Hello,

We fit out network cabinets for offices and schools, and we want a power strip of our own. It should put nine IEC 60320 C13 outlets in one unit of a 19-inch rack. The supply comes through a detachable 10 A cord with a C13 connector, so that we can pack a different cord for each country. We expect to sell 30,000 a year. Versions with other outlet counts will follow, and we can't pay for large new tools each time.

The rack gives these sizes: panel 482.6 x 43.65 mm, unit pitch 44.45 mm, M6 fixings 465.1 mm apart at 15.875 mm spacing, and a 450 mm opening between the posts. Please stay within 50 mm behind the front of the posts, and under 0.75 kg.

The supply is 230 to 250 V and 10 A in all, and any single outlet may draw the whole 10 A. An overload must cut the line to every outlet, and the installer must be able to restore it from the front without tools. A stray hand must not be able to switch the strip off. Keep live metal 3 mm from other poles and from earthed metal. Metal that can be touched must be insulated, or earthed through less than 0.1 ohm. IP20 is enough. Cabinets warm up by about 25 K.

A cord should take 10 to 50 N to pull out. The strip must stand a 50 N pull on any cord, a 100 N push anywhere on its front, and a 250 N shove along its length.

The complete strip should cost us no more than EUR 14 to make. We are a moulding and assembly shop. Our machines take mouldings up to 150 mm long, and three people on the bench leave about ten minutes for each strip.

Regards,
Purchasing

---

## What the rack and the cords fix

The opening is 450 wide (all sizes in mm). An ear leg of 2 and a screw head of 2.4 at each end leave 441.2 for the body. I make it 437.4, which is 446.2 over the heads.

Worst cases:
- 10 A at the outlet furthest from the feed.
- 100 N on a mid-row outlet, with the strip hung from its ends.
- 250 N along the strip, through end caps and ears.
- A 25 K rise. A plastic row of 413.6 outgrows aluminium by 413.6 x 25 x (70 - 23) x 10⁻⁶ = 0.5.

## Nine outlets without a long tool

| Layout | Result |
|---|---|
| One moulding for nine outlets | 305 long; the machines stop at 150, and each outlet count needs a new tool |
| Bought outlets in a sheet panel, joined by short wires | 8 wires for each of 3 poles: 24 wires, 48 ends to solder |
| One outlet module used nine times, in a channel, on three common wires | 27 joints in a fixture; another count needs only other blanks and other lengths of channel and wire |

The third wins on bench time and cost. Blanks of 20, 10, 5 and 2.5 fill out the row.

The outlets are turned a quarter turn. Upright, line and neutral would lie at one height, and a straight wire would run through both. Turned, the poles lie at three heights 7 apart, and three straight wires serve all nine.

## The channel

A folded steel channel of 1 mm has about 130 mm² of section and weighs 130 x 416.4 x 0.00785 = 425 g. It still needs rails and screw fixings added. The aluminium extrusion has about 226 mm², weighs some 254 g and includes both. Steel would add 170 g and use up the margin between my 0.65 kg design mass and 0.75 kg.

Walls are 1.5. Counting only the two side walls, at the 1.1 left under the flutes, 100 N at mid-span gives 100 x 465.1 / 4 = 11,600 N·mm over 2 x 1.1 x 44.4² / 6 = 723 mm³, or 16 MPa.

Modules slide in from the end. Their tongues sit between the front lips and a rail, with 0.3 play. A key on each tongue hooks behind the rail, so a plug pushed sideways cannot spread the walls. Each module runs 0.9 behind the face of the next, so no seam leads straight in.

## Taking up the row

Sixteen modules add up their tolerances, by an estimated 0.6. Each end cap has two pointed ribs, moulded 1.1 high and crushed to 0.5 when the caps are pressed home. That avoids selecting spacers by hand.

## Contacts and common wires

Each contact is one piece of 0.6 phosphor bronze: two leaves in front, a fork behind. The leaves' throat is 1.3, so a 2 mm blade spreads each by 0.35. I estimate 7.5 N per leaf. With friction of 0.3, three contacts hold a plug with 3 x 2 x 7.5 x 0.3 = 13.5 N.

Adjacent poles face opposite ways. Facing the same way, their tails would be 1.7 apart; turned, they are 3.7 apart.

The common wires are 1.8 copper, 2.54 mm², so 10 A is 3.9 A/mm². The closest tail of another pole is 7 - 2.75 - 0.9 = 3.35 away.

## Cutting off an overload

| Device | Result |
|---|---|
| Resettable breaker | no spares needed, but the dearer part |
| 5 x 20 fuse in a panel holder | cheap; changed by hand |

Cost decides for the fuse. Its cap needs over three turns to come off, so a stray knock cannot cut the power there. Line enters at the holder's rear tag, which leaves the side sleeve dead once the fuse is out.

Small overloads pass the fuse, though, so a thermal breaker that a hand can reset but not switch off must replace it, rated to carry 10 A in a cabinet 25 K warmer, where it trips earlier. Its trip curve when cool has to be checked against the cord and inlet, and its room in the holder's place with live tags 3 from the channel, and it costs more. That breaker is not in the model below yet, and the strip can't be released without it.

## Earth

The housing is anodised, so the hole for its earth stud is drilled last and is bare. The ears screw into blind bosses in the plastic caps. They are insulated and need no lead.

## Pieces and how they are made

| Piece | Material | Process and what it asks |
|---|---|---|
| Housing | aluminium 6063-T6 | extruded, anodised, sawn, drilled; even walls, open screw ports |
| End caps | ABS V0 | moulded; hollow, one tool for both ends |
| Ears | steel HC260LA, 2 mm, nickel-plated | progressive die; slots clear of the bend, which is overbent for the steel's spring-back |
| Blanks, spacer, shim, inlet carrier | ABS V0 | moulded; the wider ones hollow behind |
| Outlets | PC V0 | moulded; pockets open to the back, side cores for the barbs |
| Outlet covers | PBT-GF30 V0 | moulded; soldering takes place 2.5 behind them |
| Fuse plate | PBT-GF30 V0 | moulded; solid under the nut |
| Contacts | phosphor bronze, tinned | progressive die; leaves formed before the channel is folded |
| Common wires | copper | straightened, eye curled, cut |

Bought: C14 inlet with its earth pin 3 longer, fuse holder, fuse, screws, earth stud, washers, lug, nuts and wire. The inlet and holder are bought as rated units for 250 V and 10 A.

## Order on the bench

1. Drop three contacts into each outlet and snap on its cover.
2. Lay nine outlets in a fixture, press in the three wires and solder 27 joints.
3. Snap the inlet into its carrier, bolt the holder to its plate, and solder the leads.
4. Fit the earth stud and right end cap. Slide in the spacer, shim, blank and wired row from the left.
5. Bolt the earth lug through the open front, then slide in the wide blank.
6. Press the left cap home and screw it on. Fit the ears, then the fuse.
7. Test earth, insulation and polarity.

## Check against the brief

| Target | Verdict |
|---|---|
| Nine C13 outlets, supply by C13 cord | met |
| Panel 482.6 x 43.65, M6 at 465.1 | met at the ears; slots 10 x 7.7 |
| 450 opening | met: 446.2 over screw heads |
| 44.45 unit pitch | met: channel and end caps are 43.65 high, like the panel, which leaves 0.8; a body of 44.4 would leave 0.05, less than an extrusion varies |
| 50 behind the posts' front | met: 42.4 |
| 0.75 kg | met: 0.65 design mass; the pieces and leads add up to an estimated 0.56 |
| 10 A from any outlet | wires 3.9 A/mm²; temperature rise to be tested |
| Overload cuts all, restored by hand from the front | one fuse feeds all nine and is changed by hand; **missed at small overloads**: by IEC 60127 it may carry 15 A for an hour |
| No accidental switching | met at the fuse cap; the supply cord has no latch, so a pull can still unplug it; the buyer must say whether that cord may lock, which would put it above the 50 N pull-out limit |
| 3 mm between live metal and other poles or earth | 3.35 in air at the tails; an estimated 3.3 round the pocket walls; to be tested after soldering |
| Touchable metal | ears insulated; housing earthed, under 0.1 ohm to be tested on each strip |
| IP20 | to be tested; the outlets' openings are 5.5 x 2.5 |
| 25 K rise | 0.5 of growth must be taken by the caps flexing; to be tested |
| Plug pull 10 to 50 N | 13.5 N estimated at the outlets; the supply cord depends on its own connector; to be tested |
| 50 N pull, 100 N push | channel met: 16 MPa against a 6063-T6 yield of at least 170; fuse plate, at about 50 MPa, outlets, blanks, inlet carrier and end caps to be tested |
| 250 N along the strip | ears about 94 MPa at the bend; their flanges see about 180 MPa at the slots unless the heads of the rack screws stiffen them; that is above the 140 MPa yield of plain DC01, so the ears are of HC260LA with a yield of 260 MPa; these and the caps to be tested |
| Mouldings up to 150 | met: the largest is 44.4 |
| Ten minutes on the bench | to be timed |
| EUR 14 | not costed; served by the repeated module, common wires and uncoated plastics, but the breaker adds to it; parts, tools and bench time must be costed before release |

Weak spots, of which the first three stay open and I accept the rest:
- Plug grip depends on friction. Below 0.22 it falls under 10 N, so the contacts must not be greased. If the pull test finds less than 10 N, the leaves must be redrawn to press harder.
- The leaf's root is estimated at 0.9 of yield in the corner next to the web. It would yield at a spread of 0.35 / 0.9 = 0.39, which a blade and throat 0.08 off between them reach. Their tolerances have to be worked out, and the leaf reshaped if they exceed that.
- The fuse carries its full rating at full load and is the main source of heat. What the breaker gives off in its place, at 10 A in the warmed cabinet, must be known before it is chosen.
- One fault darkens all nine outlets.
- The fuse cap stands 15.3 in front of the face.
- A soldered outlet cannot be replaced alone.

design.py (build123d, millimetres) builds the pieces and their assembly, and ends with product, the parts list, where each made piece names the folder of its shop programs. Its other words: bodies: what moves as one, the first standing still; joins: how the copies of a body hold; joints: a tree, each at 0 in the pose drawn; holds_by: the pair that keeps a setting, or hand, or load; stops: copies that meet at the end of a range; cables: drawn only; order: each copy with the way it comes from, and how far; show: about six seconds of the product at work; stands: false if it is held, hung or bolted down; mounted: what a wall, door or bench holds; comes_out: pulls right out; carries: the load of its use; yearly: how many are made in a year; spec: the ratings, loads, sizes and flows of such a product; tools: tool points with their payload.

FILE: design.py
"""Rack power strip, 19 inch, 1U: a fused C14 inlet feeds nine C13 outlets in an aluminium channel."""
from itertools import accumulate
from math import cos, radians, sin, sqrt, tan

from build123d import *


# Rack face: IEC 60297 / EIA-310, 19 inch, 1U
RACK_W, PANEL_H, RACK_HOLES, RACK_PITCH = 482.6, 43.65, 465.1, 15.875

# The row of modules, from the left; they butt, and each laps behind the next
WIDE_W, INLET_W, FUSE_W, BLANK_W, OUTLET_W, SHIM_W, SPACER_W = 20, 41, 20, 10, 33.9, 2.5, 5
OUTLETS = 9
ROW = [WIDE_W, INLET_W, FUSE_W, BLANK_W, *[OUTLET_W] * OUTLETS, BLANK_W, SHIM_W, SPACER_W]
WIDE_X, INLET_X, FUSE_X, LEFT_BLANK_X, *OUTLET_XS, RIGHT_BLANK_X, SHIM_X, SPACER_X = [
    end - width / 2 - sum(ROW) / 2 for width, end in zip(ROW, accumulate(ROW))]
LAP, LAP_T, LAP_PLAY = 1, 1, 0.1
CAP_NOSE, END_SEAM = 1, 0.4

# Housing
LENGTH, HEIGHT, DEPTH = sum(ROW) + 2 * (CAP_NOSE + END_SEAM), PANEL_H, 44.4
MOUTH = 38.25                                    # between the front lips
FLUTES, FLUTE_W, FLUTE_D = (8.5, 11.3, 34.6, 37.4, 40.2), 1.5, 0.4     # the same on the underside
SKIN, LIP_T = 1.5, 1.85
RAIL_AT, RAIL = 3.95, (3.25, 2.9)             # the modules bear on a rail behind each lip
SLOT_SPAN, SLOT = 41.25, (3.9, 1.95)             # takes a tongue with its key and the mark of its gate
PORT_D, PORT_BOSS, PORT_GAPE = 2.3, 5, 70     # open screw ports
CAP_SCREWS = [(DEPTH / 2, side * (HEIGHT / 2 - 3.2)) for side in (1, -1)]
SCREW_D, SCREW_L = 2.9, 13
STUD_D, STUD_L, STUD_X = 4, 8, WIDE_X         # M4 earth stud, clinched flush in the back wall

# Mouldings
DRAFT, SHUT_OFF, ROOT_R = 0.5, 3, 0.4
WALL, RIB, FACE_T = 1.6, 1.2, 2
FACE_H, SEAM = MOUTH - 0.5, 0.2               # face, broken edge at each seam
SINK, GROOVE_W, GROOVE_D = 0.2, 0.5, 0.6      # sunk panel round a coupler, and the groove that frames it
TONGUE_H, PLATE_T, TRAY_H = 40.25, 3.8, 35.25       # tongues behind the lips, hollow back
KEY_H = 1.8                                   # a key on each tongue hooks into the rail and ties the walls together
LEAD_IN = 0.4                                 # on the ends of tongues and keys, and round the cover's slots
RIM_H, RIM_TO = 34.05, 9                       # rims that bear a thumb's 100 N
RIB_R, GAP_R = 0.65, 0.25                     # at the feet of rims and ribs, and in a narrow gap
BARB_H, BARB_L, SNAP_PLAY = 0.8, 3, 0.1

# End cap and ear
CAP_L = 10.5
NOTCH_W, NOTCH_FLOOR = 6.6, 3.5               # a second notch in the underside
# A press seats the caps on the housing, and crushes two pointed ribs of each against the row. They take up a row that is
# from 1.2 short to 0.8 long, and the spring-back keeps about 25 N on it
CRUSH_RIB, CRUSH_SPAN, CRUSH_TAPER, CRUSH = (3, 1), 29, 20, 0.6
CRUSHED_H = CAP_NOSE + END_SEAM - LAP + LAP_PLAY
EAR_T, EAR_BEND, EAR_CORNER, EAR_STEP = 2, 1.5, 3, 1.5
EAR_REACH = (RACK_W - LENGTH) / 2 - CAP_L
LEG_L, LEG_H, LEG_CORNER = 35, 40, 1
RACK_SLOT, RACK_SLOT_R = (10, 7.7), 2
RACK_SLOT_AT = (RACK_HOLES - LENGTH) / 2 - CAP_L
EAR_SCREWS, CLEAR_D = [(13, 0), (29, 0)], 3.3
EAR_PIPS, PIP_D, PIP_H = [(21, side * 12.5) for side in (1, -1)], 3.2, 1.5    # set the ear square and take the torque of the cords
EAR_BOSS_D, EAR_PILOT_L = 6, SCREW_L - EAR_T + 0.7   # blind, so that the ears are insulated and need no earth lead

# Couplers: IEC 60320 C13 (sheet F outlet) and C14. Outlines are (across, along, cut corner, round corner)
BLADE_W, BLADE_T, POLE_PITCH, EARTH_OFF = 4, 2, 14, 4
BOSS, BOSS_H = (15.8, 23, 5.3, 3), 18         # its height is the standard's
TROUGH = (22.6, 30.6, 6.2, 5.5)
RECESS, RECESS_H = (16.3, 24.25, 4.5, 2.5), 17    # its depth is the standard's
PIN_L, EARTH_PIN_L, BLEND = 12, 15, 1
POLES = [(-EARTH_OFF / 2, POLE_PITCH / 2), (EARTH_OFF / 2, 0), (-EARTH_OFF / 2, -POLE_PITCH / 2)]  # line, earth, neutral

# Outlet and its cover
OUTLET_PANEL, BLADE_SLOT = (28.6, 34.85), (5.5, 2.5)
FLOOR_T = 1.8                                 # of the trough
OUTLET_BACK = SINK + BOSS_H + FLOOR_T
POCKET, POCKET_AT = (9, POLE_PITCH / 2 - RIB), 3.2
CORE_OUT = 2.6
SHROUD_X = TROUGH[0] / 2 + WALL
BARB_AT, BARB_W = 9.5, 6                      # catches of the cover
LOOP_W, LOOP_T, LOOP_BAR, LOOP_EYE = 12.6, 1.4, 2.5, 6.6
LOOP_X, LOOP_CATCH = SHROUD_X + 0.1 + LOOP_T / 2, BARB_AT - SNAP_PLAY
COVER, TAIL_SLOT = (32.6, 25), 1
PAD, PAD_H, PAD_OFF = (2, 5.7), 1.5, 2

# Contact: a channel whose flanges run forward as two leaves, and whose tail ends in a fork for the bus wire. The current has
# 4.9 mm2 or more all the way. The web stands on a rib of the pocket, and a pad of the cover bears on the flanges' shoulders.
# The tips lie 5.7 behind the face. A blade spreads each leaf by 0.35, and leaf and channel then press with 7.5 N
STRIP_T, STRIP_R, LEAF_R, CUT_R = 0.6, 1.2, 1.8, 0.6      # the leaves' bends lie along the grain
WEB_W, LEAF_W, LEAF_RELIEF = 1.9, 4.6, 0.2
WEB_OFF = LEAF_W / 2 + LEAF_RELIEF + STRIP_R + STRIP_T    # from the blade's middle to the web's back
SEAT_AT, SHOULDER_AT = 16, OUTLET_BACK - PAD_H
KNEE_AT, LEAF_RAKE, THROAT, FLARE, FLARE_L = SEAT_AT - CUT_R, 12, 1.3, 30, 1.1
LEAF_L = ((WEB_W - THROAT) / 2 + STRIP_R - (2 * LEAF_R + STRIP_T) * (1 - cos(radians(LEAF_RAKE)))) / sin(radians(LEAF_RAKE))
TAIL_EDGE, TAIL_TO = 0.3, 27.5                # the tail's flanges stop short of the next pole's

# Bus wires, 2.5 mm2: pressed into the forks, which grip them, and soldered; the lead is hooked in an eye
BUS_D, BUS_AT, BUS_LEAD, BUS_END = 1.8, 25, 9, 4
FORK_W, FORK_MOUTH = BUS_D - 0.05, (2.7, 0.8)
EYE_R, EYE = 2.7, [(180, 1), (90, 0.8)]       # each bend, and the straight after it
BUS_L = BUS_LEAD + (OUTLETS - 1) * OUTLET_W + BUS_END

# Inlet: snaps into a cut-out of 27.5 x 19.5 in a panel of 2
INLET_PANEL, FLANGE, FLANGE_GAP = (36, 34.85), (30.4, 23.5), 0.4
INLET_WALL, INLET_BACK, CUT_OUT_PLAY = 1.5, RECESS_H + FACE_T, 0.1
LEDGE_TO, CARRIER_RIB_H = 2 * FACE_T, 4.5
LATCH_W, LATCH_T, LATCH_OUT, LATCH_ROOT = 8, 0.8, 0.7, 14
PIN_TIP, PIN_TIP_L = 0.5, 2
TAB, TAB_EYE, TAB_BAR = (0.8, 6.3), 2.2, 1.2  # pierced solder tabs
TAB_L = 9
EARTH_TAB_L = TAB_L + TAB_EYE                 # longer by the room for its second wire

# Fuse holder for IEC 60127 cartridges, 5 x 20
RING_D, RING_T, COLLAR_D, COLLAR_L = 17, 1, 15, 3.5
KNOB_RIM_D, KNOB_RIM_L, KNOB_D, KNOB_TOP_D, KNOB_L, KNOB_RIBS = 13.5, 1.5, 12.6, 11, 9.3, 30
KNOB_SEAT = -RING_T - COLLAR_L
BARREL_D, BARREL_FLAT, BARREL_L, HOLDER_D, HOLDER_L = 12, 11.2, 11, 8, 21
CAP_THREAD, CAP_PITCH, CAP_THREAD_L = 9, 1.5, 5
NUT_AF, NUT_T, HOLDER_TAG, SIDE_TAG_OFF = 14, 4, (3.6, 0.5, 6), 4.6
FUSE_D, FUSE_L, FUSE_AT = 5.2, 20, KNOB_SEAT - 1

# Earth lug and its nut
STUD_NUT_AF, STUD_NUT_T = 7, 3.2
LOCK_T, LUG_T, LUG_D, LUG_HOLE, LUG_NECK, LUG_BARREL = 0.5, 0.8, 8, 4.3, 7, (3.9, 5)

LOW = (Align.CENTER, Align.CENTER, Align.MIN)
HIGH = (Align.CENTER, Align.CENTER, Align.MAX)


def at(depth):
    return Plane.XY.offset(depth)


def edges_at(builder, depth):
    """The edges that the last feature left at one depth."""
    return builder.edges(Select.LAST).filter_by_position(Axis.Z, depth - 0.01, depth + 0.01)


def coupler(across, along, cut, radius, grow=0, turn=0):
    """Outline of an appliance coupler, with its cut corners toward +X."""
    with BuildSketch() as outline:
        Rectangle(across + 2 * grow, along + 2 * grow)
        chamfer(outline.vertices().group_by(Axis.X)[-1], cut + grow * (2 - sqrt(2)))
        fillet(outline.vertices().sort_by(Axis.X)[2:], max(BLEND + grow, ROOT_R))
        fillet(outline.vertices().group_by(Axis.X)[0], radius + grow)
    return outline.sketch.rotate(Axis.Z, turn)


# Housing, end cap and ear: X runs from the front to the back, Z along the strip and out of its end.

def flutes():
    with BuildSketch() as grooves:
        with Locations([(x, side * HEIGHT / 2) for x in FLUTES for side in (1, -1)]):
            RectangleRounded(FLUTE_W, 2 * FLUTE_D, 0.3)
    return grooves.sketch


def housing_section():
    inside = HEIGHT - 2 * SKIN
    with BuildSketch() as section:
        with Locations((DEPTH / 2, 0)):
            Rectangle(DEPTH, HEIGHT)
        with Locations((LIP_T, 0)):
            Rectangle(DEPTH - SKIN - LIP_T, inside, align=(Align.MIN, Align.CENTER), mode=Mode.SUBTRACT)
        Rectangle(2 * LIP_T, MOUTH, mode=Mode.SUBTRACT)
        with Locations((RAIL_AT, 0)), GridLocations(0, inside - RAIL[1], 1, 2):
            Rectangle(*RAIL, align=(Align.MIN, Align.CENTER))
        with Locations((LIP_T, 0)), GridLocations(0, SLOT_SPAN - SLOT[1], 1, 2):
            Rectangle(*SLOT, align=(Align.MIN, Align.CENTER), mode=Mode.SUBTRACT)
        with Locations(Location(CAP_SCREWS[0], -90), Location(CAP_SCREWS[1], 90)):
            Circle(PORT_BOSS / 2)
            Rectangle(PORT_BOSS / 2, PORT_BOSS, align=(Align.MAX, Align.CENTER))
            Circle(PORT_D / 2, mode=Mode.SUBTRACT)
            gape = PORT_BOSS * tan(radians(PORT_GAPE / 2))
            Polygon((0, 0), (PORT_BOSS, -gape), (PORT_BOSS, gape), align=None, mode=Mode.SUBTRACT)
        fillet(section.vertices(), 0.4)
        add(flutes(), mode=Mode.SUBTRACT)
    return section.sketch


def make_housing():
    with BuildPart() as housing:
        add(housing_section())
        extrude(amount=LENGTH / 2, both=True)
        with Locations(Plane.YZ.offset(DEPTH)), Locations((0, STUD_X)):
            Hole(STUD_D / 2, SKIN)
    return housing.part


def make_end_cap(crush_h=CRUSHED_H):
    floor = CAP_L - FACE_T
    with BuildPart() as cap:
        with BuildSketch(), Locations((DEPTH / 2, 0)):
            RectangleRounded(DEPTH, HEIGHT, 0.5)
        extrude(amount=CAP_L, taper=DRAFT)
        fillet(cap.edges().group_by(Axis.Z)[-1], 0.3)
        for groove in flutes().faces():
            extrude(groove.moved(Pos(Z=CAP_L)), amount=CAP_L, dir=(0, 0, -1), taper=DRAFT, mode=Mode.SUBTRACT)
        # hollow
        with BuildSketch() as hollow:
            with Locations((DEPTH / 2, 0)):
                Rectangle(DEPTH - 2 * FACE_T, HEIGHT - 2 * FACE_T)
            with Locations(CAP_SCREWS):
                Circle(NOTCH_W / 2 + WALL, mode=Mode.SUBTRACT)
            fillet(hollow.vertices(), 1)
        extrude(amount=floor, taper=DRAFT, mode=Mode.SUBTRACT)
        fillet(edges_at(cap, floor), 2 * ROOT_R)
        # notches for the screws into the housing
        with BuildSketch(at(CAP_L)), Locations([(x, y + NOTCH_W / 2 * y / abs(y)) for x, y in CAP_SCREWS]):
            SlotOverall(2 * NOTCH_W, NOTCH_W, rotation=90)
        extrude(amount=NOTCH_FLOOR - CAP_L, taper=DRAFT, mode=Mode.SUBTRACT)
        with Locations(at(NOTCH_FLOOR)), Locations(CAP_SCREWS):
            Hole(CLEAR_D / 2)
        # ribs, whose ends locate in the housing, and bosses for the ear
        with BuildSketch(at(floor)), Locations(EAR_SCREWS):
            Rectangle(RIB, HEIGHT - 2 * SKIN - 0.4)
        extrude(amount=-floor - CAP_NOSE, taper=DRAFT)
        with Locations(at(floor)), Locations(EAR_SCREWS):
            Cone(EAR_BOSS_D / 2 - 0.15, EAR_BOSS_D / 2, EAR_PILOT_L + WALL - FACE_T, rotation=(0, 0, 90), align=HIGH)
        with Locations(at(CAP_L)), Locations(EAR_SCREWS):
            Cone(PORT_D / 2 - 0.06, PORT_D / 2 + 0.06, EAR_PILOT_L, align=HIGH, mode=Mode.SUBTRACT)
        with Locations(at(CAP_L)), Locations(EAR_PIPS):
            Cone(PIP_D / 2, PIP_D / 2 - 0.15, PIP_H, align=LOW)
        # nose between the lips, which laps over the end of the row
        Box(LAP_T, FACE_H, CAP_NOSE, align=(Align.MIN, Align.CENTER, Align.MAX))
        # crush ribs, and the webs that take their push back to the screws
        with BuildSketch(), Locations((DEPTH / 2, 0)), GridLocations(0, CRUSH_SPAN, 1, 2):
            Rectangle(DEPTH - FACE_T, CRUSH_RIB[1])
        extrude(amount=floor, taper=-DRAFT)
        with BuildSketch(), Locations((FACE_T, 0)), GridLocations(0, CRUSH_SPAN, 1, 2):
            Rectangle(*CRUSH_RIB)
        extrude(amount=-crush_h, taper=CRUSH_TAPER)
    return cap.part


def make_ear():
    bend = EAR_BEND + EAR_T
    with BuildPart() as ear:
        with BuildSketch(Plane.XZ) as angle:
            Polygon((0, 0), (LEG_L, 0), (LEG_L, EAR_T), (EAR_T, EAR_T), (EAR_T, EAR_REACH), (0, EAR_REACH), align=None)
            fillet(angle.vertices().sort_by_distance((0, 0))[0], bend)
            fillet(angle.vertices().sort_by_distance((EAR_T, EAR_T))[0], EAR_BEND)
        extrude(amount=PANEL_H / 2, both=True)
        with BuildSketch(Plane.YZ) as front:
            half = [(LEG_H / 2, 0), (LEG_H / 2, bend), (PANEL_H / 2, bend + EAR_STEP), (PANEL_H / 2, EAR_REACH)]
            Polygon(*half, *[(-y, z) for y, z in reversed(half)], align=None)
            fillet(front.vertices().group_by(Axis.Y)[-1], EAR_CORNER)
            fillet(front.vertices().group_by(Axis.Y)[2], EAR_STEP)
            # slots for M6 screws in 19 inch rack posts
            with Locations((0, RACK_SLOT_AT)), GridLocations(RACK_PITCH, 0, 3, 1):
                RectangleRounded(*RACK_SLOT, RACK_SLOT_R, rotation=90, mode=Mode.SUBTRACT)
        extrude(amount=LEG_L, mode=Mode.INTERSECT)
        fillet(ear.edges().filter_by(Axis.Z).group_by(Axis.X)[-1], LEG_CORNER)
        with Locations(at(EAR_T)), Locations(EAR_SCREWS + EAR_PIPS):
            Hole(CLEAR_D / 2)
    return ear.part


# Modules and what they carry: X runs along the strip, Y down, Z from the face to the back.

def make_plate(pitch):
    """All behind the skin of the face is set over to the right, so that no seam leads straight in."""
    face, back = pitch / 2, pitch - 2 * LAP_PLAY
    left, right = LAP - back / 2, LAP + back / 2
    with BuildPart() as plate:
        with BuildSketch(Plane.XZ):
            Polygon((-face, 0), (face, 0), (face, LAP_T + LAP_PLAY), (right, LAP_T + LAP_PLAY + SEAM),
                    (right, FACE_T), (left, FACE_T), (left, LAP_T), (-face, LAP_T), align=None)
        extrude(amount=FACE_H / 2, both=True)
        chamfer(plate.edges().group_by(Axis.Z)[0].filter_by(Axis.Y), SEAM)
        with BuildSketch(at(FACE_T)) as tongues, Locations((LAP, 0)):
            Rectangle(back, TONGUE_H)
            chamfer(tongues.vertices(), LEAD_IN)
        extrude(amount=PLATE_T - FACE_T)
        chamfer(edges_at(plate, PLATE_T).filter_by(Axis.Y), LEAD_IN)
        with BuildSketch(at(PLATE_T)) as keys, Locations((LAP, 0)), GridLocations(0, TONGUE_H - RIB, 1, 2):
            Rectangle(back - 2 * LEAD_IN, RIB)
            chamfer(keys.vertices(), LEAD_IN)
        extrude(amount=KEY_H, taper=1)
    return plate.part


def tray_span(pitch):
    """The inner faces of a module's two rims."""
    half = pitch / 2 - LAP_PLAY - RIB
    return LAP - half, LAP + half


def tray(xs, ys=(-TRAY_H / 2, TRAY_H / 2), floor=FACE_T, depth=RIM_TO, foot=RIB_R):
    """A hollow in the back of a module, with a radius at the foot of its walls."""
    with BuildPart() as hollow:
        with BuildSketch(at(depth)), Locations((sum(xs) / 2, sum(ys) / 2)):
            RectangleRounded(xs[1] - xs[0], ys[1] - ys[0], foot + ROOT_R)
        extrude(amount=floor - depth, taper=DRAFT)
        if foot:
            fillet(edges_at(hollow, floor), foot)
    return hollow.part


def make_solid_blank(pitch):
    foot = PLATE_T - LEAD_IN
    with BuildPart() as blank:
        add(make_plate(pitch))
        with BuildSketch(at(foot)), Locations((LAP, 0)):
            Rectangle(pitch - 2 * LAP_PLAY, RIM_H)
        extrude(amount=RIM_TO - foot, taper=DRAFT)
    return blank.part


def make_wide_blank():
    """The first of the row laps both ways."""
    with BuildPart() as blank:
        add(make_solid_blank(WIDE_W))
        # a hollow on each side of the middle rib
        add(tray((RIB / 2, tray_span(WIDE_W)[1])), mode=Mode.SUBTRACT)
        split(bisect_by=Plane.YZ)
        mirror(about=Plane.YZ)
    return blank.part


def make_narrow_blank():
    end = RIM_H / 2 - RIB
    with BuildPart() as blank:
        add(make_solid_blank(BLANK_W))
        # end walls spread the push of the rims over the tongues
        add(tray(tray_span(BLANK_W), (-end, end)), mode=Mode.SUBTRACT)
    return blank.part


def make_spacer():
    with BuildPart() as spacer:
        add(make_solid_blank(SPACER_W))
        add(tray(tray_span(SPACER_W), foot=0), mode=Mode.SUBTRACT)
    return spacer.part


def make_shim():
    return make_solid_blank(SHIM_W)


def sunk_panel(size):
    with BuildPart() as panel:
        with BuildSketch():
            RectangleRounded(*size, 1)
        extrude(amount=GROOVE_D)
        with BuildSketch(at(SINK)):
            RectangleRounded(size[0] - 2 * GROOVE_W, size[1] - 2 * GROOVE_W, 1 - GROOVE_W)
        extrude(amount=GROOVE_D, mode=Mode.SUBTRACT)
    return panel.part


def make_outlet():
    floor = SINK + BOSS_H
    with BuildPart() as outlet:
        add(make_plate(OUTLET_W))
        add(tray(tray_span(OUTLET_W), depth=PLATE_T, foot=0), mode=Mode.SUBTRACT)
        with Locations(at(FACE_T)):              # way for the mould's side cores
            Box(OUTLET_W + 2 * LAP, 2 * BARB_W, PLATE_T, align=LOW, mode=Mode.SUBTRACT)
        with BuildSketch(at(FACE_T)):
            add(coupler(*TROUGH, grow=WALL))
        extrude(amount=OUTLET_BACK - FACE_T, taper=DRAFT)
        fillet(edges_at(outlet, FACE_T) + edges_at(outlet, OUTLET_BACK), ROOT_R)
        add(sunk_panel(OUTLET_PANEL), mode=Mode.SUBTRACT)
        # IEC 60320 C13 boss in a trough for the shroud of the plug
        with BuildSketch(at(SINK)):
            add(coupler(*TROUGH))
        extrude(amount=BOSS_H, taper=DRAFT, mode=Mode.SUBTRACT)
        with BuildSketch(at(floor)):
            add(coupler(*BOSS))
        extrude(amount=-BOSS_H, taper=DRAFT)
        fillet(outlet.faces().filter_by(Axis.Z).filter_by_position(Axis.Z, floor - 0.01, floor + 0.01).edges(), ROOT_R)
        with BuildSketch(at(SINK)), Locations(POLES):
            Rectangle(*BLADE_SLOT)
        extrude(amount=POCKET_AT - SINK, mode=Mode.SUBTRACT)
        # a pocket for each contact and a core-out beside it
        with Locations(pole_places()):
            add(contact_pocket(), mode=Mode.SUBTRACT)
        with BuildSketch(at(OUTLET_BACK)):
            with Locations((WALL - BOSS[0] / 2, 0)):
                RectangleRounded(CORE_OUT, POCKET[1], 0.6, align=(Align.MIN, Align.CENTER))
            with Locations((BOSS[0] / 2 - WALL - CORE_OUT / 2, 0)), GridLocations(0, POCKET[1] + 2 * RIB + CORE_OUT, 1, 2):
                Circle(CORE_OUT / 2)
        extrude(amount=POCKET_AT - OUTLET_BACK, taper=DRAFT, mode=Mode.SUBTRACT)
        # barbs for the cover: square to the front, a ramp to the back
        with BuildSketch(Plane.XZ):
            Polygon((SHROUD_X - 0.5, BARB_AT), (SHROUD_X + BARB_H, BARB_AT), (SHROUD_X + BARB_H, BARB_AT + 0.5),
                    (SHROUD_X - 0.5, BARB_AT + BARB_L), align=None)
            mirror(about=Plane.YZ)
        extrude(amount=BARB_W / 2, both=True)
    return outlet.part


def contact_pocket():
    """Two ribs guide the blade, and the contact's web stands on the outer one."""
    with BuildPart() as pocket:
        with BuildSketch(at(OUTLET_BACK)):
            RectangleRounded(*POCKET, ROOT_R)
        extrude(amount=POCKET_AT - OUTLET_BACK, taper=DRAFT)
        with BuildSketch(at(POCKET_AT)), GridLocations(BLADE_SLOT[0] + POCKET[0], 0, 2, 1):
            Rectangle(POCKET[0], WALL)
        extrude(amount=SEAT_AT - POCKET_AT, taper=DRAFT, mode=Mode.SUBTRACT)
    return pocket.part


def pole_places():
    """Each contact has its web toward the outside of the boss."""
    return [Location((x, y), 0 if x < 0 else 180) for x, y in POLES]

def channel(edge, width):
    """Section of the contact's channel, or of the slot that it passes."""
    radius = STRIP_R + STRIP_T / 2
    web, flange = STRIP_T / 2 - WEB_OFF, WEB_W / 2 + radius
    with BuildSketch() as section:
        with BuildLine():
            FilletPolyline((edge, flange), (web, flange), (web, -flange), (edge, -flange), radius=radius)
        trace(line_width=width)
    return section.sketch


def loop_eyes():
    """The eyes of the cover's two loops, open to the back."""
    length = OUTLET_BACK + WALL - LOOP_CATCH
    spread = 2 * length * tan(radians(SHUT_OFF))
    with BuildPart() as eyes:
        with BuildSketch(at(OUTLET_BACK + WALL)), GridLocations(2 * LOOP_X, 0, 2, 1):
            Rectangle(LOOP_T + spread, LOOP_EYE + spread)
        extrude(amount=-length, taper=SHUT_OFF)
    return eyes.part

def make_outlet_cover():
    with BuildPart() as cover:
        with BuildSketch(at(OUTLET_BACK)):
            RectangleRounded(*COVER, 4)
        extrude(amount=WALL)
        with BuildSketch(at(OUTLET_BACK)), GridLocations(2 * LOOP_X, 0, 2, 1):
            Rectangle(LOOP_T, LOOP_W)
        extrude(amount=LOOP_CATCH - LOOP_BAR - OUTLET_BACK, taper=DRAFT)
        add(loop_eyes(), mode=Mode.SUBTRACT)
        # pads enter the pockets and seat the contacts
        with BuildSketch(at(OUTLET_BACK)), Locations(pole_places()), Locations((PAD_OFF, 0)):
            RectangleRounded(*PAD, ROOT_R)
        extrude(amount=-PAD_H, taper=5)
        # slots with funnels centre the tails, and the tongues in them keep solder out of the pockets
        with BuildSketch(at(OUTLET_BACK)), Locations(pole_places()):
            add(channel(TAIL_EDGE + (TAIL_SLOT - STRIP_T) / 2, TAIL_SLOT))
        extrude(amount=WALL, mode=Mode.SUBTRACT)
        chamfer(edges_at(cover, OUTLET_BACK), LEAD_IN)
    return cover.part


def make_contact():
    half, mouth = LEAF_W / 2, TAIL_TO - FORK_MOUTH[1]
    with BuildPart() as contact:
        with BuildSketch(Plane.YZ):
            with BuildLine():
                flange = WEB_W / 2 + STRIP_R + STRIP_T / 2
                run = Line((flange, SEAT_AT), (flange, KNEE_AT))
                for angle, length in ((-LEAF_RAKE, LEAF_L), (LEAF_RAKE + FLARE, FLARE_L)):
                    bend = JernArc(run @ 1, run % 1, LEAF_R + STRIP_T / 2, angle)
                    run = PolarLine(bend @ 1, length, direction=bend % 1)
            trace(line_width=STRIP_T)
        extrude(amount=half, both=True)
        mirror(about=Plane.XZ)
        with BuildSketch(at(KNEE_AT)):
            add(channel(half, STRIP_T))
        extrude(amount=TAIL_TO - KNEE_AT)
        # seat, shoulder and tail, seen from the side
        with BuildSketch(Plane.XZ) as side:
            Polygon((-half, 0), (half, 0), (half, SHOULDER_AT), (TAIL_EDGE, SHOULDER_AT), (TAIL_EDGE, TAIL_TO),
                    (-2 * WEB_OFF, TAIL_TO), (-2 * WEB_OFF, SEAT_AT), (-half, SEAT_AT), align=None)
            fillet(side.vertices().filter_by_position(Axis.X, -half, TAIL_EDGE), CUT_R)
            fillet(side.vertices().sort_by_distance((half, SHOULDER_AT))[0], CUT_R / 2)
        extrude(amount=POLE_PITCH, both=True, mode=Mode.INTERSECT)
        with BuildSketch(Plane.YZ):
            with Locations((0, BUS_AT - BUS_D / 2)):
                SlotOverall(TAIL_TO, FORK_W, align=(Align.MIN, Align.CENTER), rotation=90)
            with Locations((0, mouth)):
                Polygon((FORK_W / 2, 0), (FORK_MOUTH[0] / 2, FORK_MOUTH[1]), (-FORK_MOUTH[0] / 2, FORK_MOUTH[1]), (-FORK_W / 2, 0), align=None)
        extrude(amount=-WEB_OFF, mode=Mode.SUBTRACT)
    return contact.part


def make_bus_wire():
    with BuildPart() as wire:
        with BuildLine(Plane.XZ):
            run = Line((BUS_L, 0), (0, 0))
            for angle, length in EYE:
                bend = JernArc(run @ 1, run % 1, EYE_R, -angle)
                run = PolarLine(bend @ 1, length, direction=bend % 1)
        with BuildSketch(Plane.YZ.offset(BUS_L)):
            Circle(BUS_D / 2)
        sweep()
    return wire.part


def inlet_window():
    """The cut-out for the inlet."""
    with BuildPart() as window:
        with BuildSketch(at(FACE_T)):
            add(coupler(*RECESS, grow=INLET_WALL + CUT_OUT_PLAY, turn=-90))
        extrude(amount=LEDGE_TO - FACE_T)
    return window.part


def make_inlet_carrier():
    left, right = tray_span(INLET_W)
    ledge, rib = FLANGE[0] / 2 + WALL, FLANGE[1] / 2 + FACE_T
    inner, outer = rib - RIB / 2, rib + RIB / 2
    with BuildPart() as carrier:
        add(make_solid_blank(INLET_W))
        # hollows leave a ledge under the flange, and two ribs that take the pull of the cord to the rims
        add(tray((left, right), floor=FACE_T + CARRIER_RIB_H), mode=Mode.SUBTRACT)
        add(tray((left, right), (-inner, inner), LEDGE_TO), mode=Mode.SUBTRACT)
        add(tray((left, -ledge), (-inner, inner), foot=GAP_R), mode=Mode.SUBTRACT)
        add(tray((ledge, right), (-inner, inner)), mode=Mode.SUBTRACT)
        for ys in ((outer, TRAY_H / 2), (-TRAY_H / 2, -outer)):
            add(tray((left, right), ys), mode=Mode.SUBTRACT)
        add(sunk_panel(INLET_PANEL), mode=Mode.SUBTRACT)
        with BuildSketch():
            RectangleRounded(FLANGE[0] + 2 * FLANGE_GAP, FLANGE[1] + 2 * FLANGE_GAP, 0.5)
        extrude(amount=FACE_T, mode=Mode.SUBTRACT)
        add(inlet_window(), mode=Mode.SUBTRACT)
    return carrier.part


def barrel(play=0):
    """Section of the fuse holder's thread, with the flat that stops it turning."""
    with BuildSketch() as section:
        Circle(BARREL_D / 2 + play)
        with Locations((0, BARREL_D / 2 - BARREL_FLAT - play)):
            Rectangle(BARREL_D, BARREL_D, align=(Align.CENTER, Align.MAX), mode=Mode.SUBTRACT)
    return section.sketch


def make_fuse_plate():
    with BuildPart() as plate:
        add(make_plate(FUSE_W))
        extrude(barrel(0.15), amount=PLATE_T, mode=Mode.SUBTRACT)
    return plate.part


# Bought parts

PIN_PLACES = [(-y, -x) for x, y in POLES]     # the inlet stands upright, earth at the top


def make_pin(length, tab):
    """IEC 60320 C14 blade, 2 x 4, with the tab through which its wires are hooked."""
    eye = tab - TAB_L + TAB_EYE
    with BuildPart() as pin:
        with Locations(at(RECESS_H - length)):
            Box(BLADE_T, BLADE_W, length + FACE_T, align=LOW)
        tip = pin.faces().sort_by(Axis.Z)[0]
        chamfer(tip.edges(), PIN_TIP, PIN_TIP_L, reference=tip)
        with BuildSketch(Plane.YZ):
            with Locations((0, INLET_BACK + tab / 2)):
                Rectangle(TAB[1], tab)
            with Locations((0, INLET_BACK + tab - TAB_BAR - eye / 2)):
                RectangleRounded(TAB_EYE, eye, 1, mode=Mode.SUBTRACT)
        extrude(amount=TAB[0] / 2, both=True)
    return pin.part


def make_inlet():
    side = RECESS[0] / 2 + INLET_WALL
    with BuildPart() as inlet:
        with BuildSketch():
            RectangleRounded(*FLANGE, 0.3)
        extrude(amount=FACE_T)
        with BuildSketch(at(FACE_T)):
            add(coupler(*RECESS, grow=INLET_WALL, turn=-90))
        extrude(amount=INLET_BACK - FACE_T)
        # IEC 60320 C14 recess
        with BuildSketch():
            add(coupler(*RECESS, grow=RECESS_H * tan(radians(DRAFT)), turn=-90))
        extrude(amount=RECESS_H, taper=DRAFT, mode=Mode.SUBTRACT)
        fillet(edges_at(inlet, RECESS_H), ROOT_R)
        with Locations(at(RECESS_H)), Locations(PIN_PLACES):
            Box(BLADE_T, BLADE_W, FACE_T, align=LOW, mode=Mode.SUBTRACT)
        # above and below, a latch springs out of a groove behind the panel
        with Locations(at(FACE_T)), GridLocations(0, 2 * side, 1, 2):
            Box(LATCH_W + 1, 2 * LATCH_T, LATCH_ROOT - FACE_T, align=LOW, mode=Mode.SUBTRACT)
        with BuildSketch(Plane.YZ):
            Polygon((side - LATCH_T, LATCH_ROOT), (side - LATCH_T + LATCH_OUT, LEDGE_TO), (side + LATCH_OUT, LEDGE_TO),
                    (side, LATCH_ROOT), align=None)
            mirror(about=Plane.YZ)
        extrude(amount=LATCH_W / 2, both=True)
    return inlet.part


def make_fuse_holder():
    with BuildPart() as holder:
        with Locations(at(KNOB_SEAT)):
            Cylinder(COLLAR_D / 2, COLLAR_L, align=LOW)
        chamfer(holder.edges().sort_by(Axis.Z)[0], 0.5)
        # barrel, bore, and the pierced side tag and end tag
        with BuildSketch(at(-RING_T)):
            add(barrel())
        extrude(amount=RING_T + BARREL_L)
        Cylinder(HOLDER_D / 2, HOLDER_L, align=LOW)
        with Locations(at(KNOB_SEAT)):
            Cylinder(CAP_THREAD / 2, CAP_THREAD_L + 1, align=LOW, mode=Mode.SUBTRACT)
            Cylinder(FUSE_D / 2 + 0.2, FUSE_AT + FUSE_L - KNOB_SEAT, align=LOW, mode=Mode.SUBTRACT)
        with Locations((0, 0, HOLDER_L), (0, SIDE_TAG_OFF, BARREL_L)):
            Box(*HOLDER_TAG, align=LOW)
            with Locations((0, 0, HOLDER_TAG[2] - TAB_BAR - TAB_EYE / 2)):
                Cylinder(TAB_EYE / 2, HOLDER_TAG[1], rotation=(90, 0, 0), mode=Mode.SUBTRACT)
    return holder.part


def make_fuse_cap():
    foot = KNOB_SEAT - KNOB_RIM_L
    top = foot - KNOB_L
    with BuildPart() as cap:
        with BuildSketch(Plane.XZ) as profile:
            Polygon((0, top), (KNOB_TOP_D / 2, top), (KNOB_D / 2, foot), (KNOB_RIM_D / 2, foot), (KNOB_RIM_D / 2, KNOB_SEAT),
                    (CAP_THREAD / 2, KNOB_SEAT), (CAP_THREAD / 2, KNOB_SEAT + CAP_THREAD_L),
                    (FUSE_D / 2, KNOB_SEAT + CAP_THREAD_L), (FUSE_D / 2, FUSE_AT), (0, FUSE_AT), align=None)
        revolve(axis=Axis.Z)
        with BuildSketch(at(top), mode=Mode.PRIVATE) as grooves, PolarLocations(KNOB_TOP_D / 2, KNOB_RIBS):
            Rectangle(0.5, 0.5, rotation=45)
        for groove in grooves.sketch.faces():
            way = Vector(groove.center().X, groove.center().Y).normalized() * (KNOB_D - KNOB_TOP_D) / 2 + Vector(0, 0, KNOB_L)
            extrude(groove, amount=way.length, dir=way.normalized(), mode=Mode.SUBTRACT)
    return cap.part


def make_ring(outer, bore, thickness):
    with BuildPart() as ring:
        Cylinder(outer / 2, thickness, align=LOW)
        Hole(bore / 2)
    return ring.part


def make_nut(across, thread, thickness):
    with BuildPart() as nut:
        with BuildSketch():
            RegularPolygon(across / 2, 6, major_radius=False, rotation=30)
            Circle(thread / 2, mode=Mode.SUBTRACT)
        extrude(amount=thickness)
    return nut.part


def make_fuse():
    with BuildPart() as fuse:
        Cylinder(FUSE_D / 2 - 0.2, FUSE_L, align=LOW)
        with Locations(at(0), at(FUSE_L - 5)):
            Cylinder(FUSE_D / 2, 5, align=LOW)
    return fuse.part


def make_tapping_screw():
    """A cross-recessed pan head screw."""
    tip, head = (0.6, 2.3), (5.5, 2.4)        # across, high
    with BuildPart() as screw:
        with BuildSketch(Plane.XZ):
            Polygon((0, -SCREW_L), (tip[0] / 2, -SCREW_L), (SCREW_D / 2, tip[1] - SCREW_L), (SCREW_D / 2, 0), (head[0] / 2, 0),
                    (head[0] / 2, 1.3), (head[0] / 3, head[1]), (0, head[1]), align=None)
        revolve(axis=Axis.Z)
        with BuildSketch(at(head[1])):
            Rectangle(SCREW_D, 0.7)
            Rectangle(0.7, SCREW_D)
        extrude(amount=-1.4, mode=Mode.SUBTRACT)
    return screw.part


def make_earth_stud():
    with BuildPart() as stud:
        Cylinder(STUD_D / 2, STUD_L, align=LOW)
        chamfer(stud.edges().sort_by(Axis.Z)[-1], 0.45)
    return stud.part


def make_earth_lug():
    with BuildPart() as lug:
        with BuildSketch():
            Circle(LUG_D / 2)
            Rectangle(LUG_BARREL[0] - 1, LUG_NECK + 1, align=(Align.CENTER, Align.MIN))
            Circle(LUG_HOLE / 2, mode=Mode.SUBTRACT)
        extrude(amount=LUG_T)
        with BuildSketch(Plane.XZ.offset(-LUG_NECK)), Locations((0, LUG_BARREL[0] / 2)):
            Circle(LUG_BARREL[0] / 2)
        extrude(amount=-LUG_BARREL[1])
    return lug.part


MID = HEIGHT / 2
ENDS = [Location(Plane((side * LENGTH / 2, 0, MID), x_dir=(0, 1, 0), z_dir=(side, 0, 0))) for side in (-1, 1)]
EARTH = Location(Plane((STUD_X, DEPTH - SKIN, MID), x_dir=(0, 0, -1), z_dir=(0, -1, 0)))
# each bus starts before its first fork, which sets the earth's eye off from the others
BUS_PLACES = [(place * Pos(X=STRIP_T / 2 - WEB_OFF)).position + (OUTLET_XS[0] - BUS_LEAD, 0, BUS_AT) for place in pole_places()]


def bay(x):
    return Location((x, 0, MID), (-90, 0, 0))


if __name__ == "__main__":
    cap, ear, screw, blank, bus = make_end_cap(), make_ear(), make_tapping_screw(), make_narrow_blank(), make_bus_wire()
    outlet, cover, contact, pin = make_outlet(), make_outlet_cover(), make_contact(), make_pin(PIN_L, TAB_L)
    assembly = Compound(children=[
        ENDS[1] * Pos(Z=-LENGTH / 2) * make_housing(),  # Housing-1
        *[end * cap for end in ENDS],  # End cap
        *[end * Pos(Z=CAP_L) * ear for end in ENDS],  # Ear
        *[end * Pos(x, y, NOTCH_FLOOR) * screw for end in ENDS for x, y in CAP_SCREWS],  # Cap screw
        *[end * Pos(x, y, CAP_L + EAR_T) * screw for end in ENDS for x, y in EAR_SCREWS],  # Ear screw
        bay(WIDE_X) * make_wide_blank(),  # Wide blank-1
        *[bay(x) * blank for x in (LEFT_BLANK_X, RIGHT_BLANK_X)],  # Narrow blank
        bay(SHIM_X) * make_shim(),  # Shim-1
        bay(SPACER_X) * make_spacer(),  # Spacer-1
        *[bay(x) * outlet for x in OUTLET_XS],  # Outlet
        *[bay(x) * cover for x in OUTLET_XS],  # Outlet cover
        *[bay(x) * pole * contact for x in OUTLET_XS for pole in pole_places()],  # Contact
        *[bay(0) * Pos(place) * bus for place in BUS_PLACES],  # Bus wire
        bay(INLET_X) * make_inlet_carrier(),  # Inlet carrier-1
        bay(INLET_X) * make_inlet(),  # Inlet-1
        *[bay(INLET_X) * Pos(place) * pin for place in PIN_PLACES[::2]],  # Inlet pin
        bay(INLET_X) * Pos(PIN_PLACES[1]) * make_pin(EARTH_PIN_L, EARTH_TAB_L),  # Earth pin-1
        bay(FUSE_X) * make_fuse_plate(),  # Fuse plate-1
        bay(FUSE_X) * make_fuse_holder(),  # Fuse holder-1
        bay(FUSE_X) * make_fuse_cap(),  # Fuse cap-1
        bay(FUSE_X) * Pos(Z=FUSE_AT) * make_fuse(),  # Fuse-1
        bay(FUSE_X) * Pos(Z=-RING_T) * make_ring(RING_D, BARREL_D + 0.2, RING_T),  # Holder washer-1
        bay(FUSE_X) * Pos(Z=PLATE_T) * make_nut(NUT_AF, BARREL_D, NUT_T),  # Holder nut-1
        EARTH * Pos(Z=-SKIN) * make_earth_stud(),  # Earth stud-1
        EARTH * make_ring(LUG_D, LUG_HOLE, LOCK_T),  # Toothed washer-1
        EARTH * Pos(Z=LOCK_T) * make_earth_lug(),  # Earth lug-1
        EARTH * Pos(Z=LOCK_T + LUG_T) * make_nut(STUD_NUT_AF, STUD_D, STUD_NUT_T),  # Earth nut-1
    ])


def made(folder, material, finish, **more):
    return {"folder": folder, "material": material, "finish": finish, **more}


def lead(colour, *points):
    """An insulated wire of 2.5 mm2 through points (x, y, z) with their headings."""
    return {"d": 3.4, "finish": colour + " plastic", "through": [["frame", list(point), list(way)] for point, way in points]}


def slide_in(copy, x):
    return {"put": [copy], "from": LEFT, "travel": LENGTH / 2 + x + INLET_W}


BLACK = "#3c3c3f plastic"
SCREW = {"bought": f"TAPPING {SCREW_D}x{SCREW_L}"}
HOLDER = "panel fuse holder 5 x 20, 250 V 10 A, with sprung end contact and screw cap"
INLET = "IEC 60320 C14 snap-in inlet, 250 V 10 A, for a panel of 2, with pierced and tinned solder tabs"
BACK, FRONT, LEFT, RIGHT = [0, 1, 0], [0, -1, 0], [-1, 0, 0], [1, 0, 0]
EACH = range(1, OUTLETS + 1)
CAP_TURNS = 15                                # the thread lets go after 3.3 turns, and cap and fuse are then drawn straight out
L_PIN, E_PIN, N_PIN = [(INLET_X + x, INLET_BACK + tab - TAB_BAR, MID - y)
                       for (x, y), tab in zip(PIN_PLACES, (TAB_L, EARTH_TAB_L, TAB_L))]
L_BUS, E_BUS, N_BUS = [(place.X, BUS_AT + 2 * EYE_R - BUS_D / 2, MID - place.Y) for place in BUS_PLACES]
END_TAG = (FUSE_X, HOLDER_L + HOLDER_TAG[2] - TAB_BAR, MID)
SIDE_TAG = (FUSE_X, BARREL_L + HOLDER_TAG[2] - TAB_BAR, MID - SIDE_TAG_OFF)
LUG = (STUD_X + LUG_NECK + LUG_BARREL[1], DEPTH - SKIN - LOCK_T - LUG_BARREL[0] / 2, MID)

product = {
    "name": "Rack power strip, 19 inch 1U, nine C13 outlets, fused C14 inlet",
    "yearly": 30000,
    "pieces": {
        "Housing": made("housing", "aluminium 6063-T6", "silver anodised aluminium"),
        "End cap": made("end_cap", "ABS V0", BLACK, set=True),
        "Ear": made("ear", "steel HC260LA", "nickel"),
        "Wide blank": made("wide_blank", "ABS V0", BLACK),
        "Narrow blank": made("narrow_blank", "ABS V0", BLACK),
        "Spacer": made("spacer", "ABS V0", BLACK),
        "Shim": made("shim", "ABS V0", BLACK),
        "Outlet": made("outlet", "PC V0", BLACK),
        "Outlet cover": made("outlet_cover", "PBT-GF30 V0", BLACK),
        "Contact": made("contact", "phosphor bronze", "tin", flexible=True),
        "Bus wire": made("bus_wire", "copper", "copper"),
        "Inlet carrier": made("inlet_carrier", "ABS V0", BLACK),
        "Fuse plate": made("fuse_plate", "PBT-GF30 V0", BLACK),
        "Inlet": {"bought": INLET, "material": "PA6 V0", "finish": BLACK, "grams": 4},
        "Inlet pin": {"bought": INLET, "material": "brass C260", "finish": "nickel", "grams": 1.3},
        "Earth pin": {"bought": INLET, "material": "brass C260", "finish": "nickel", "grams": 1.6},
        # only the bodies of holder and cap are plastic: their tags and sleeves are brass and the spring is steel
        "Fuse holder": {"bought": HOLDER, "material": "PBT-GF30 V0", "finish": "black plastic", "grams": 5, "threads": [
            {"male": True, "d": BARREL_D, "pitch": 1, "from": [0, 0, 0], "to": [0, 0, BARREL_L]},
            {"male": False, "d": CAP_THREAD, "pitch": CAP_PITCH, "from": [0, 0, KNOB_SEAT], "to": [0, 0, KNOB_SEAT + CAP_THREAD_L + 1]}]},
        "Fuse cap": {"bought": HOLDER, "material": "PBT-GF30 V0", "finish": "black plastic", "grams": 2, "threads": [
            {"male": True, "d": CAP_THREAD, "pitch": CAP_PITCH, "from": [0, 0, KNOB_SEAT], "to": [0, 0, KNOB_SEAT + CAP_THREAD_L]}]},
        "Fuse": {"bought": "ceramic fuse 5 x 20, T 10 A 250 V", "material": "ceramic", "finish": "white", "grams": 1},
        "Holder washer": {"bought": "nylon washer 17 x 12.2 x 1", "material": "PA6", "finish": "#dcdcd6 plastic", "grams": 0.1},
        "Holder nut": {"bought": "panel nut M12 x 1, 14 across flats", "material": "brass", "finish": "nickel", "grams": 2, "threads": [
            {"male": False, "d": BARREL_D, "pitch": 1, "from": [0, 0, 0], "to": [0, 0, NUT_T]}]},
        # the washer is drawn without its teeth, and the barrel of the lug solid
        "Toothed washer": {"bought": "toothed lock washer DIN 6798 J 4.3", "material": "spring steel", "finish": "zinc steel"},
        "Earth lug": {"bought": "crimp ring terminal DIN 46234 4-2.5", "material": "copper", "finish": "tin", "grams": 0.8},
        "Earth stud": {"bought": f"STUD M{STUD_D}x{STUD_L}"}, "Earth nut": {"bought": f"ISO4032 M{STUD_D}"},
        "Cap screw": SCREW, "Ear screw": SCREW,
    },
    "bodies": {"frame": ["Housing-1"], "cap": ["Fuse cap-1", "Fuse-1"]},
    "joins": [
        *[[f"Outlet cover-{n}", f"Outlet-{n}", "snap"] for n in EACH],
        *[[f"Contact-{n + 1}", f"Bus wire-{n % 3 + 1}", "solder"] for n in range(3 * OUTLETS)],
        ["Earth stud-1", "Housing-1", "press"],
        ["Inlet-1", "Inlet carrier-1", "snap"],
        ["Fuse-1", "Fuse cap-1", "press"],    # a sprung sleeve in the cap grips the cartridge, which pulls out by hand
    ],
    # the cap stays shut by its seat on the collar and by the spring inside the holder, which loads the thread
    "joints": [{"name": "unscrew", "type": "screw", "on": "frame", "moves": "cap", "at": [FUSE_X, 0, MID], "axis": FRONT,
                "pitch": CAP_PITCH, "range": [0, 360 * CAP_TURNS], "comes_out": True, "holds_by": ["Fuse cap-1", "Fuse holder-1"]}],
    "stops": [{"joint": "unscrew", "at": 0, "between": ["Fuse cap-1", "Fuse holder-1"]}],

    # the earth leads are green and yellow; one end is crimped in the lug, and each other end is hooked through
    # the eye of its tab or bus, closed, soldered and sleeved
    "cables": [  # line to fuse, fuse to bus, neutral, earth to bus, earth to housing
        lead("brown", (L_PIN, [0.3, 1, -1]), ((INLET_X + 3, 31, MID - 10), RIGHT), ((FUSE_X - 9, 30, MID - 8), [1, -0.3, 0.4]), (END_TAG, [0.5, -0.3, 1])),
        lead("brown", (SIDE_TAG, [0.3, 0.5, -1]), ((FUSE_X + 12, 25, MID - 14), [1, 0.7, 0]), (L_BUS, [0.3, 0.2, 1])),
        lead("blue", (N_PIN, [1, 0.3, 0.5]), ((FUSE_X - 8, 28, MID + 9), [1, 0, 0.5]), ((FUSE_X + 13, 29, MID + 14), RIGHT), (N_BUS, [0.3, 0, -1])),
        lead("green", (E_PIN, [0.3, 1, 0]), ((INLET_X + 12, 34, MID + 2), RIGHT), ((LEFT_BLANK_X + 6, 34, MID), RIGHT), (E_BUS, [1, -0.7, 0])),
        lead("green", (E_PIN, [0, 0.5, 1]), ((INLET_X - 3, 35, MID + 11), [-0.4, 1, 0]), ((INLET_X - 10, LUG[1], MID + 4), [-0.6, 0, -1]), (LUG, LEFT)),
    ],

    "order": [
        *[{"group": f"outlet {n}", "steps": [
            {"put": [f"Outlet-{n}"]},
            {"put": [f"Contact-{3 * n - k}" for k in (2, 1, 0)], "from": BACK, "travel": 25},
            {"put": [f"Outlet cover-{n}"], "from": BACK, "travel": 25}]} for n in EACH],
        # both rows are laid in a fixture at their pitch, where the bus wires and then the leads are soldered
        {"group": "outlet row", "steps": [
            {"put": ["@outlet 1"]},
            *[{"put": [f"@outlet {n}"], "from": RIGHT, "travel": 10} for n in EACH[1:]],
            {"put": ["Bus wire-1", "Bus wire-2", "Bus wire-3"], "from": BACK, "travel": 10}]},
        {"group": "inlet", "steps": [
            {"put": ["Inlet carrier-1"]},
            {"put": ["Inlet-1", "Inlet pin-1", "Inlet pin-2", "Earth pin-1"], "from": FRONT, "travel": 35}]},
        {"group": "holder", "steps": [
            {"put": ["Fuse plate-1"]},
            {"put": ["Holder washer-1"], "from": FRONT, "travel": 10},
            {"put": ["Fuse holder-1"], "from": FRONT, "travel": 35},
            {"put": ["Holder nut-1"], "from": BACK, "travel": 30}]},
        {"group": "wired row", "steps": [
            {"put": ["@outlet row"]},
            *[{"put": [name], "from": LEFT, "travel": 10} for name in ("Narrow blank-1", "@holder", "@inlet")]]},
        {"group": "fused cap", "steps": [{"put": ["Fuse cap-1"]}, {"put": ["Fuse-1"], "from": BACK, "travel": 10}]},
        {"put": ["Housing-1"]},
        {"put": ["Earth stud-1"], "from": BACK, "travel": 10},
        {"put": ["End cap-2"], "from": RIGHT, "travel": 10},
        {"put": ["Cap screw-3", "Cap screw-4"], "from": RIGHT, "travel": 25},
        slide_in("Spacer-1", SPACER_X), slide_in("Shim-1", SHIM_X), slide_in("Narrow blank-2", RIGHT_BLANK_X),
        slide_in("@wired row", OUTLET_XS[-1]),
        *[{"put": [name], "path": [[0, -STUD_L, 0], [-30, 0, 0]]} for name in ("Toothed washer-1", "Earth lug-1")],
        {"put": ["Earth nut-1"], "from": FRONT, "travel": 50},
        slide_in("Wide blank-1", WIDE_X),
        {"put": ["End cap-1"], "from": LEFT, "travel": 10},    # both caps are now pressed home, which sets their crush ribs
        {"put": ["Cap screw-1", "Cap screw-2"], "from": LEFT, "travel": 25},
        {"put": ["Ear-1"], "from": LEFT, "travel": 10},
        {"put": ["Ear screw-1", "Ear screw-2"], "from": LEFT, "travel": 40},
        {"put": ["Ear-2"], "from": RIGHT, "travel": 10},
        {"put": ["Ear screw-3", "Ear screw-4"], "from": RIGHT, "travel": 40},
        {"put": ["@fused cap"], "from": FRONT, "travel": 25},
    ],
    "show": [{"move": {"unscrew": 360 * CAP_TURNS}, "seconds": 3}, {"move": {"unscrew": 0}, "seconds": 3}],
    "stands": False,
    "mounted": ["Ear-1", "Ear-2"],
    "carries": [{"on": ["Outlet-5"], "newtons": 100, "way": BACK}],
    "spec": {
        "size": [RACK_W, None, HEIGHT], "grams": 650, "volts": 250, "watts": 2300, "ip": 20,
        "mates": [["Ear-1", "rack 19 1U"], ["Outlet-1", "C13"], ["Inlet-1", "C14"]],
        "swap": {"pull": FRONT, "grip": "Ear-1", "tools": True},
        # any one outlet may take the whole 10 A; the fuse and the tags of its holder carry it and are live too
        "amps": {name: 10 for name in ("Inlet pin-1", "Inlet pin-2", "Bus wire-1", "Bus wire-3", "Contact-1", "Contact-3")},
        "live": {name: 250 for name in ["Inlet pin-1", "Inlet pin-2", "Bus wire-1", "Bus wire-3",
                                        *[f"Contact-{3 * n - k}" for n in EACH for k in (2, 0)]]},
        "loads": [{"on": "Outlet-5", "newtons": 50, "way": FRONT}, {"on": "Inlet-1", "newtons": 50, "way": FRONT},
                  {"on": "Housing-1", "newtons": 250, "way": RIGHT},
                  *[{"on": name, "newtons": 100, "way": BACK} for name in ("Wide blank-1", "Narrow blank-1", "Inlet-1", "Fuse holder-1")]],
    },
}
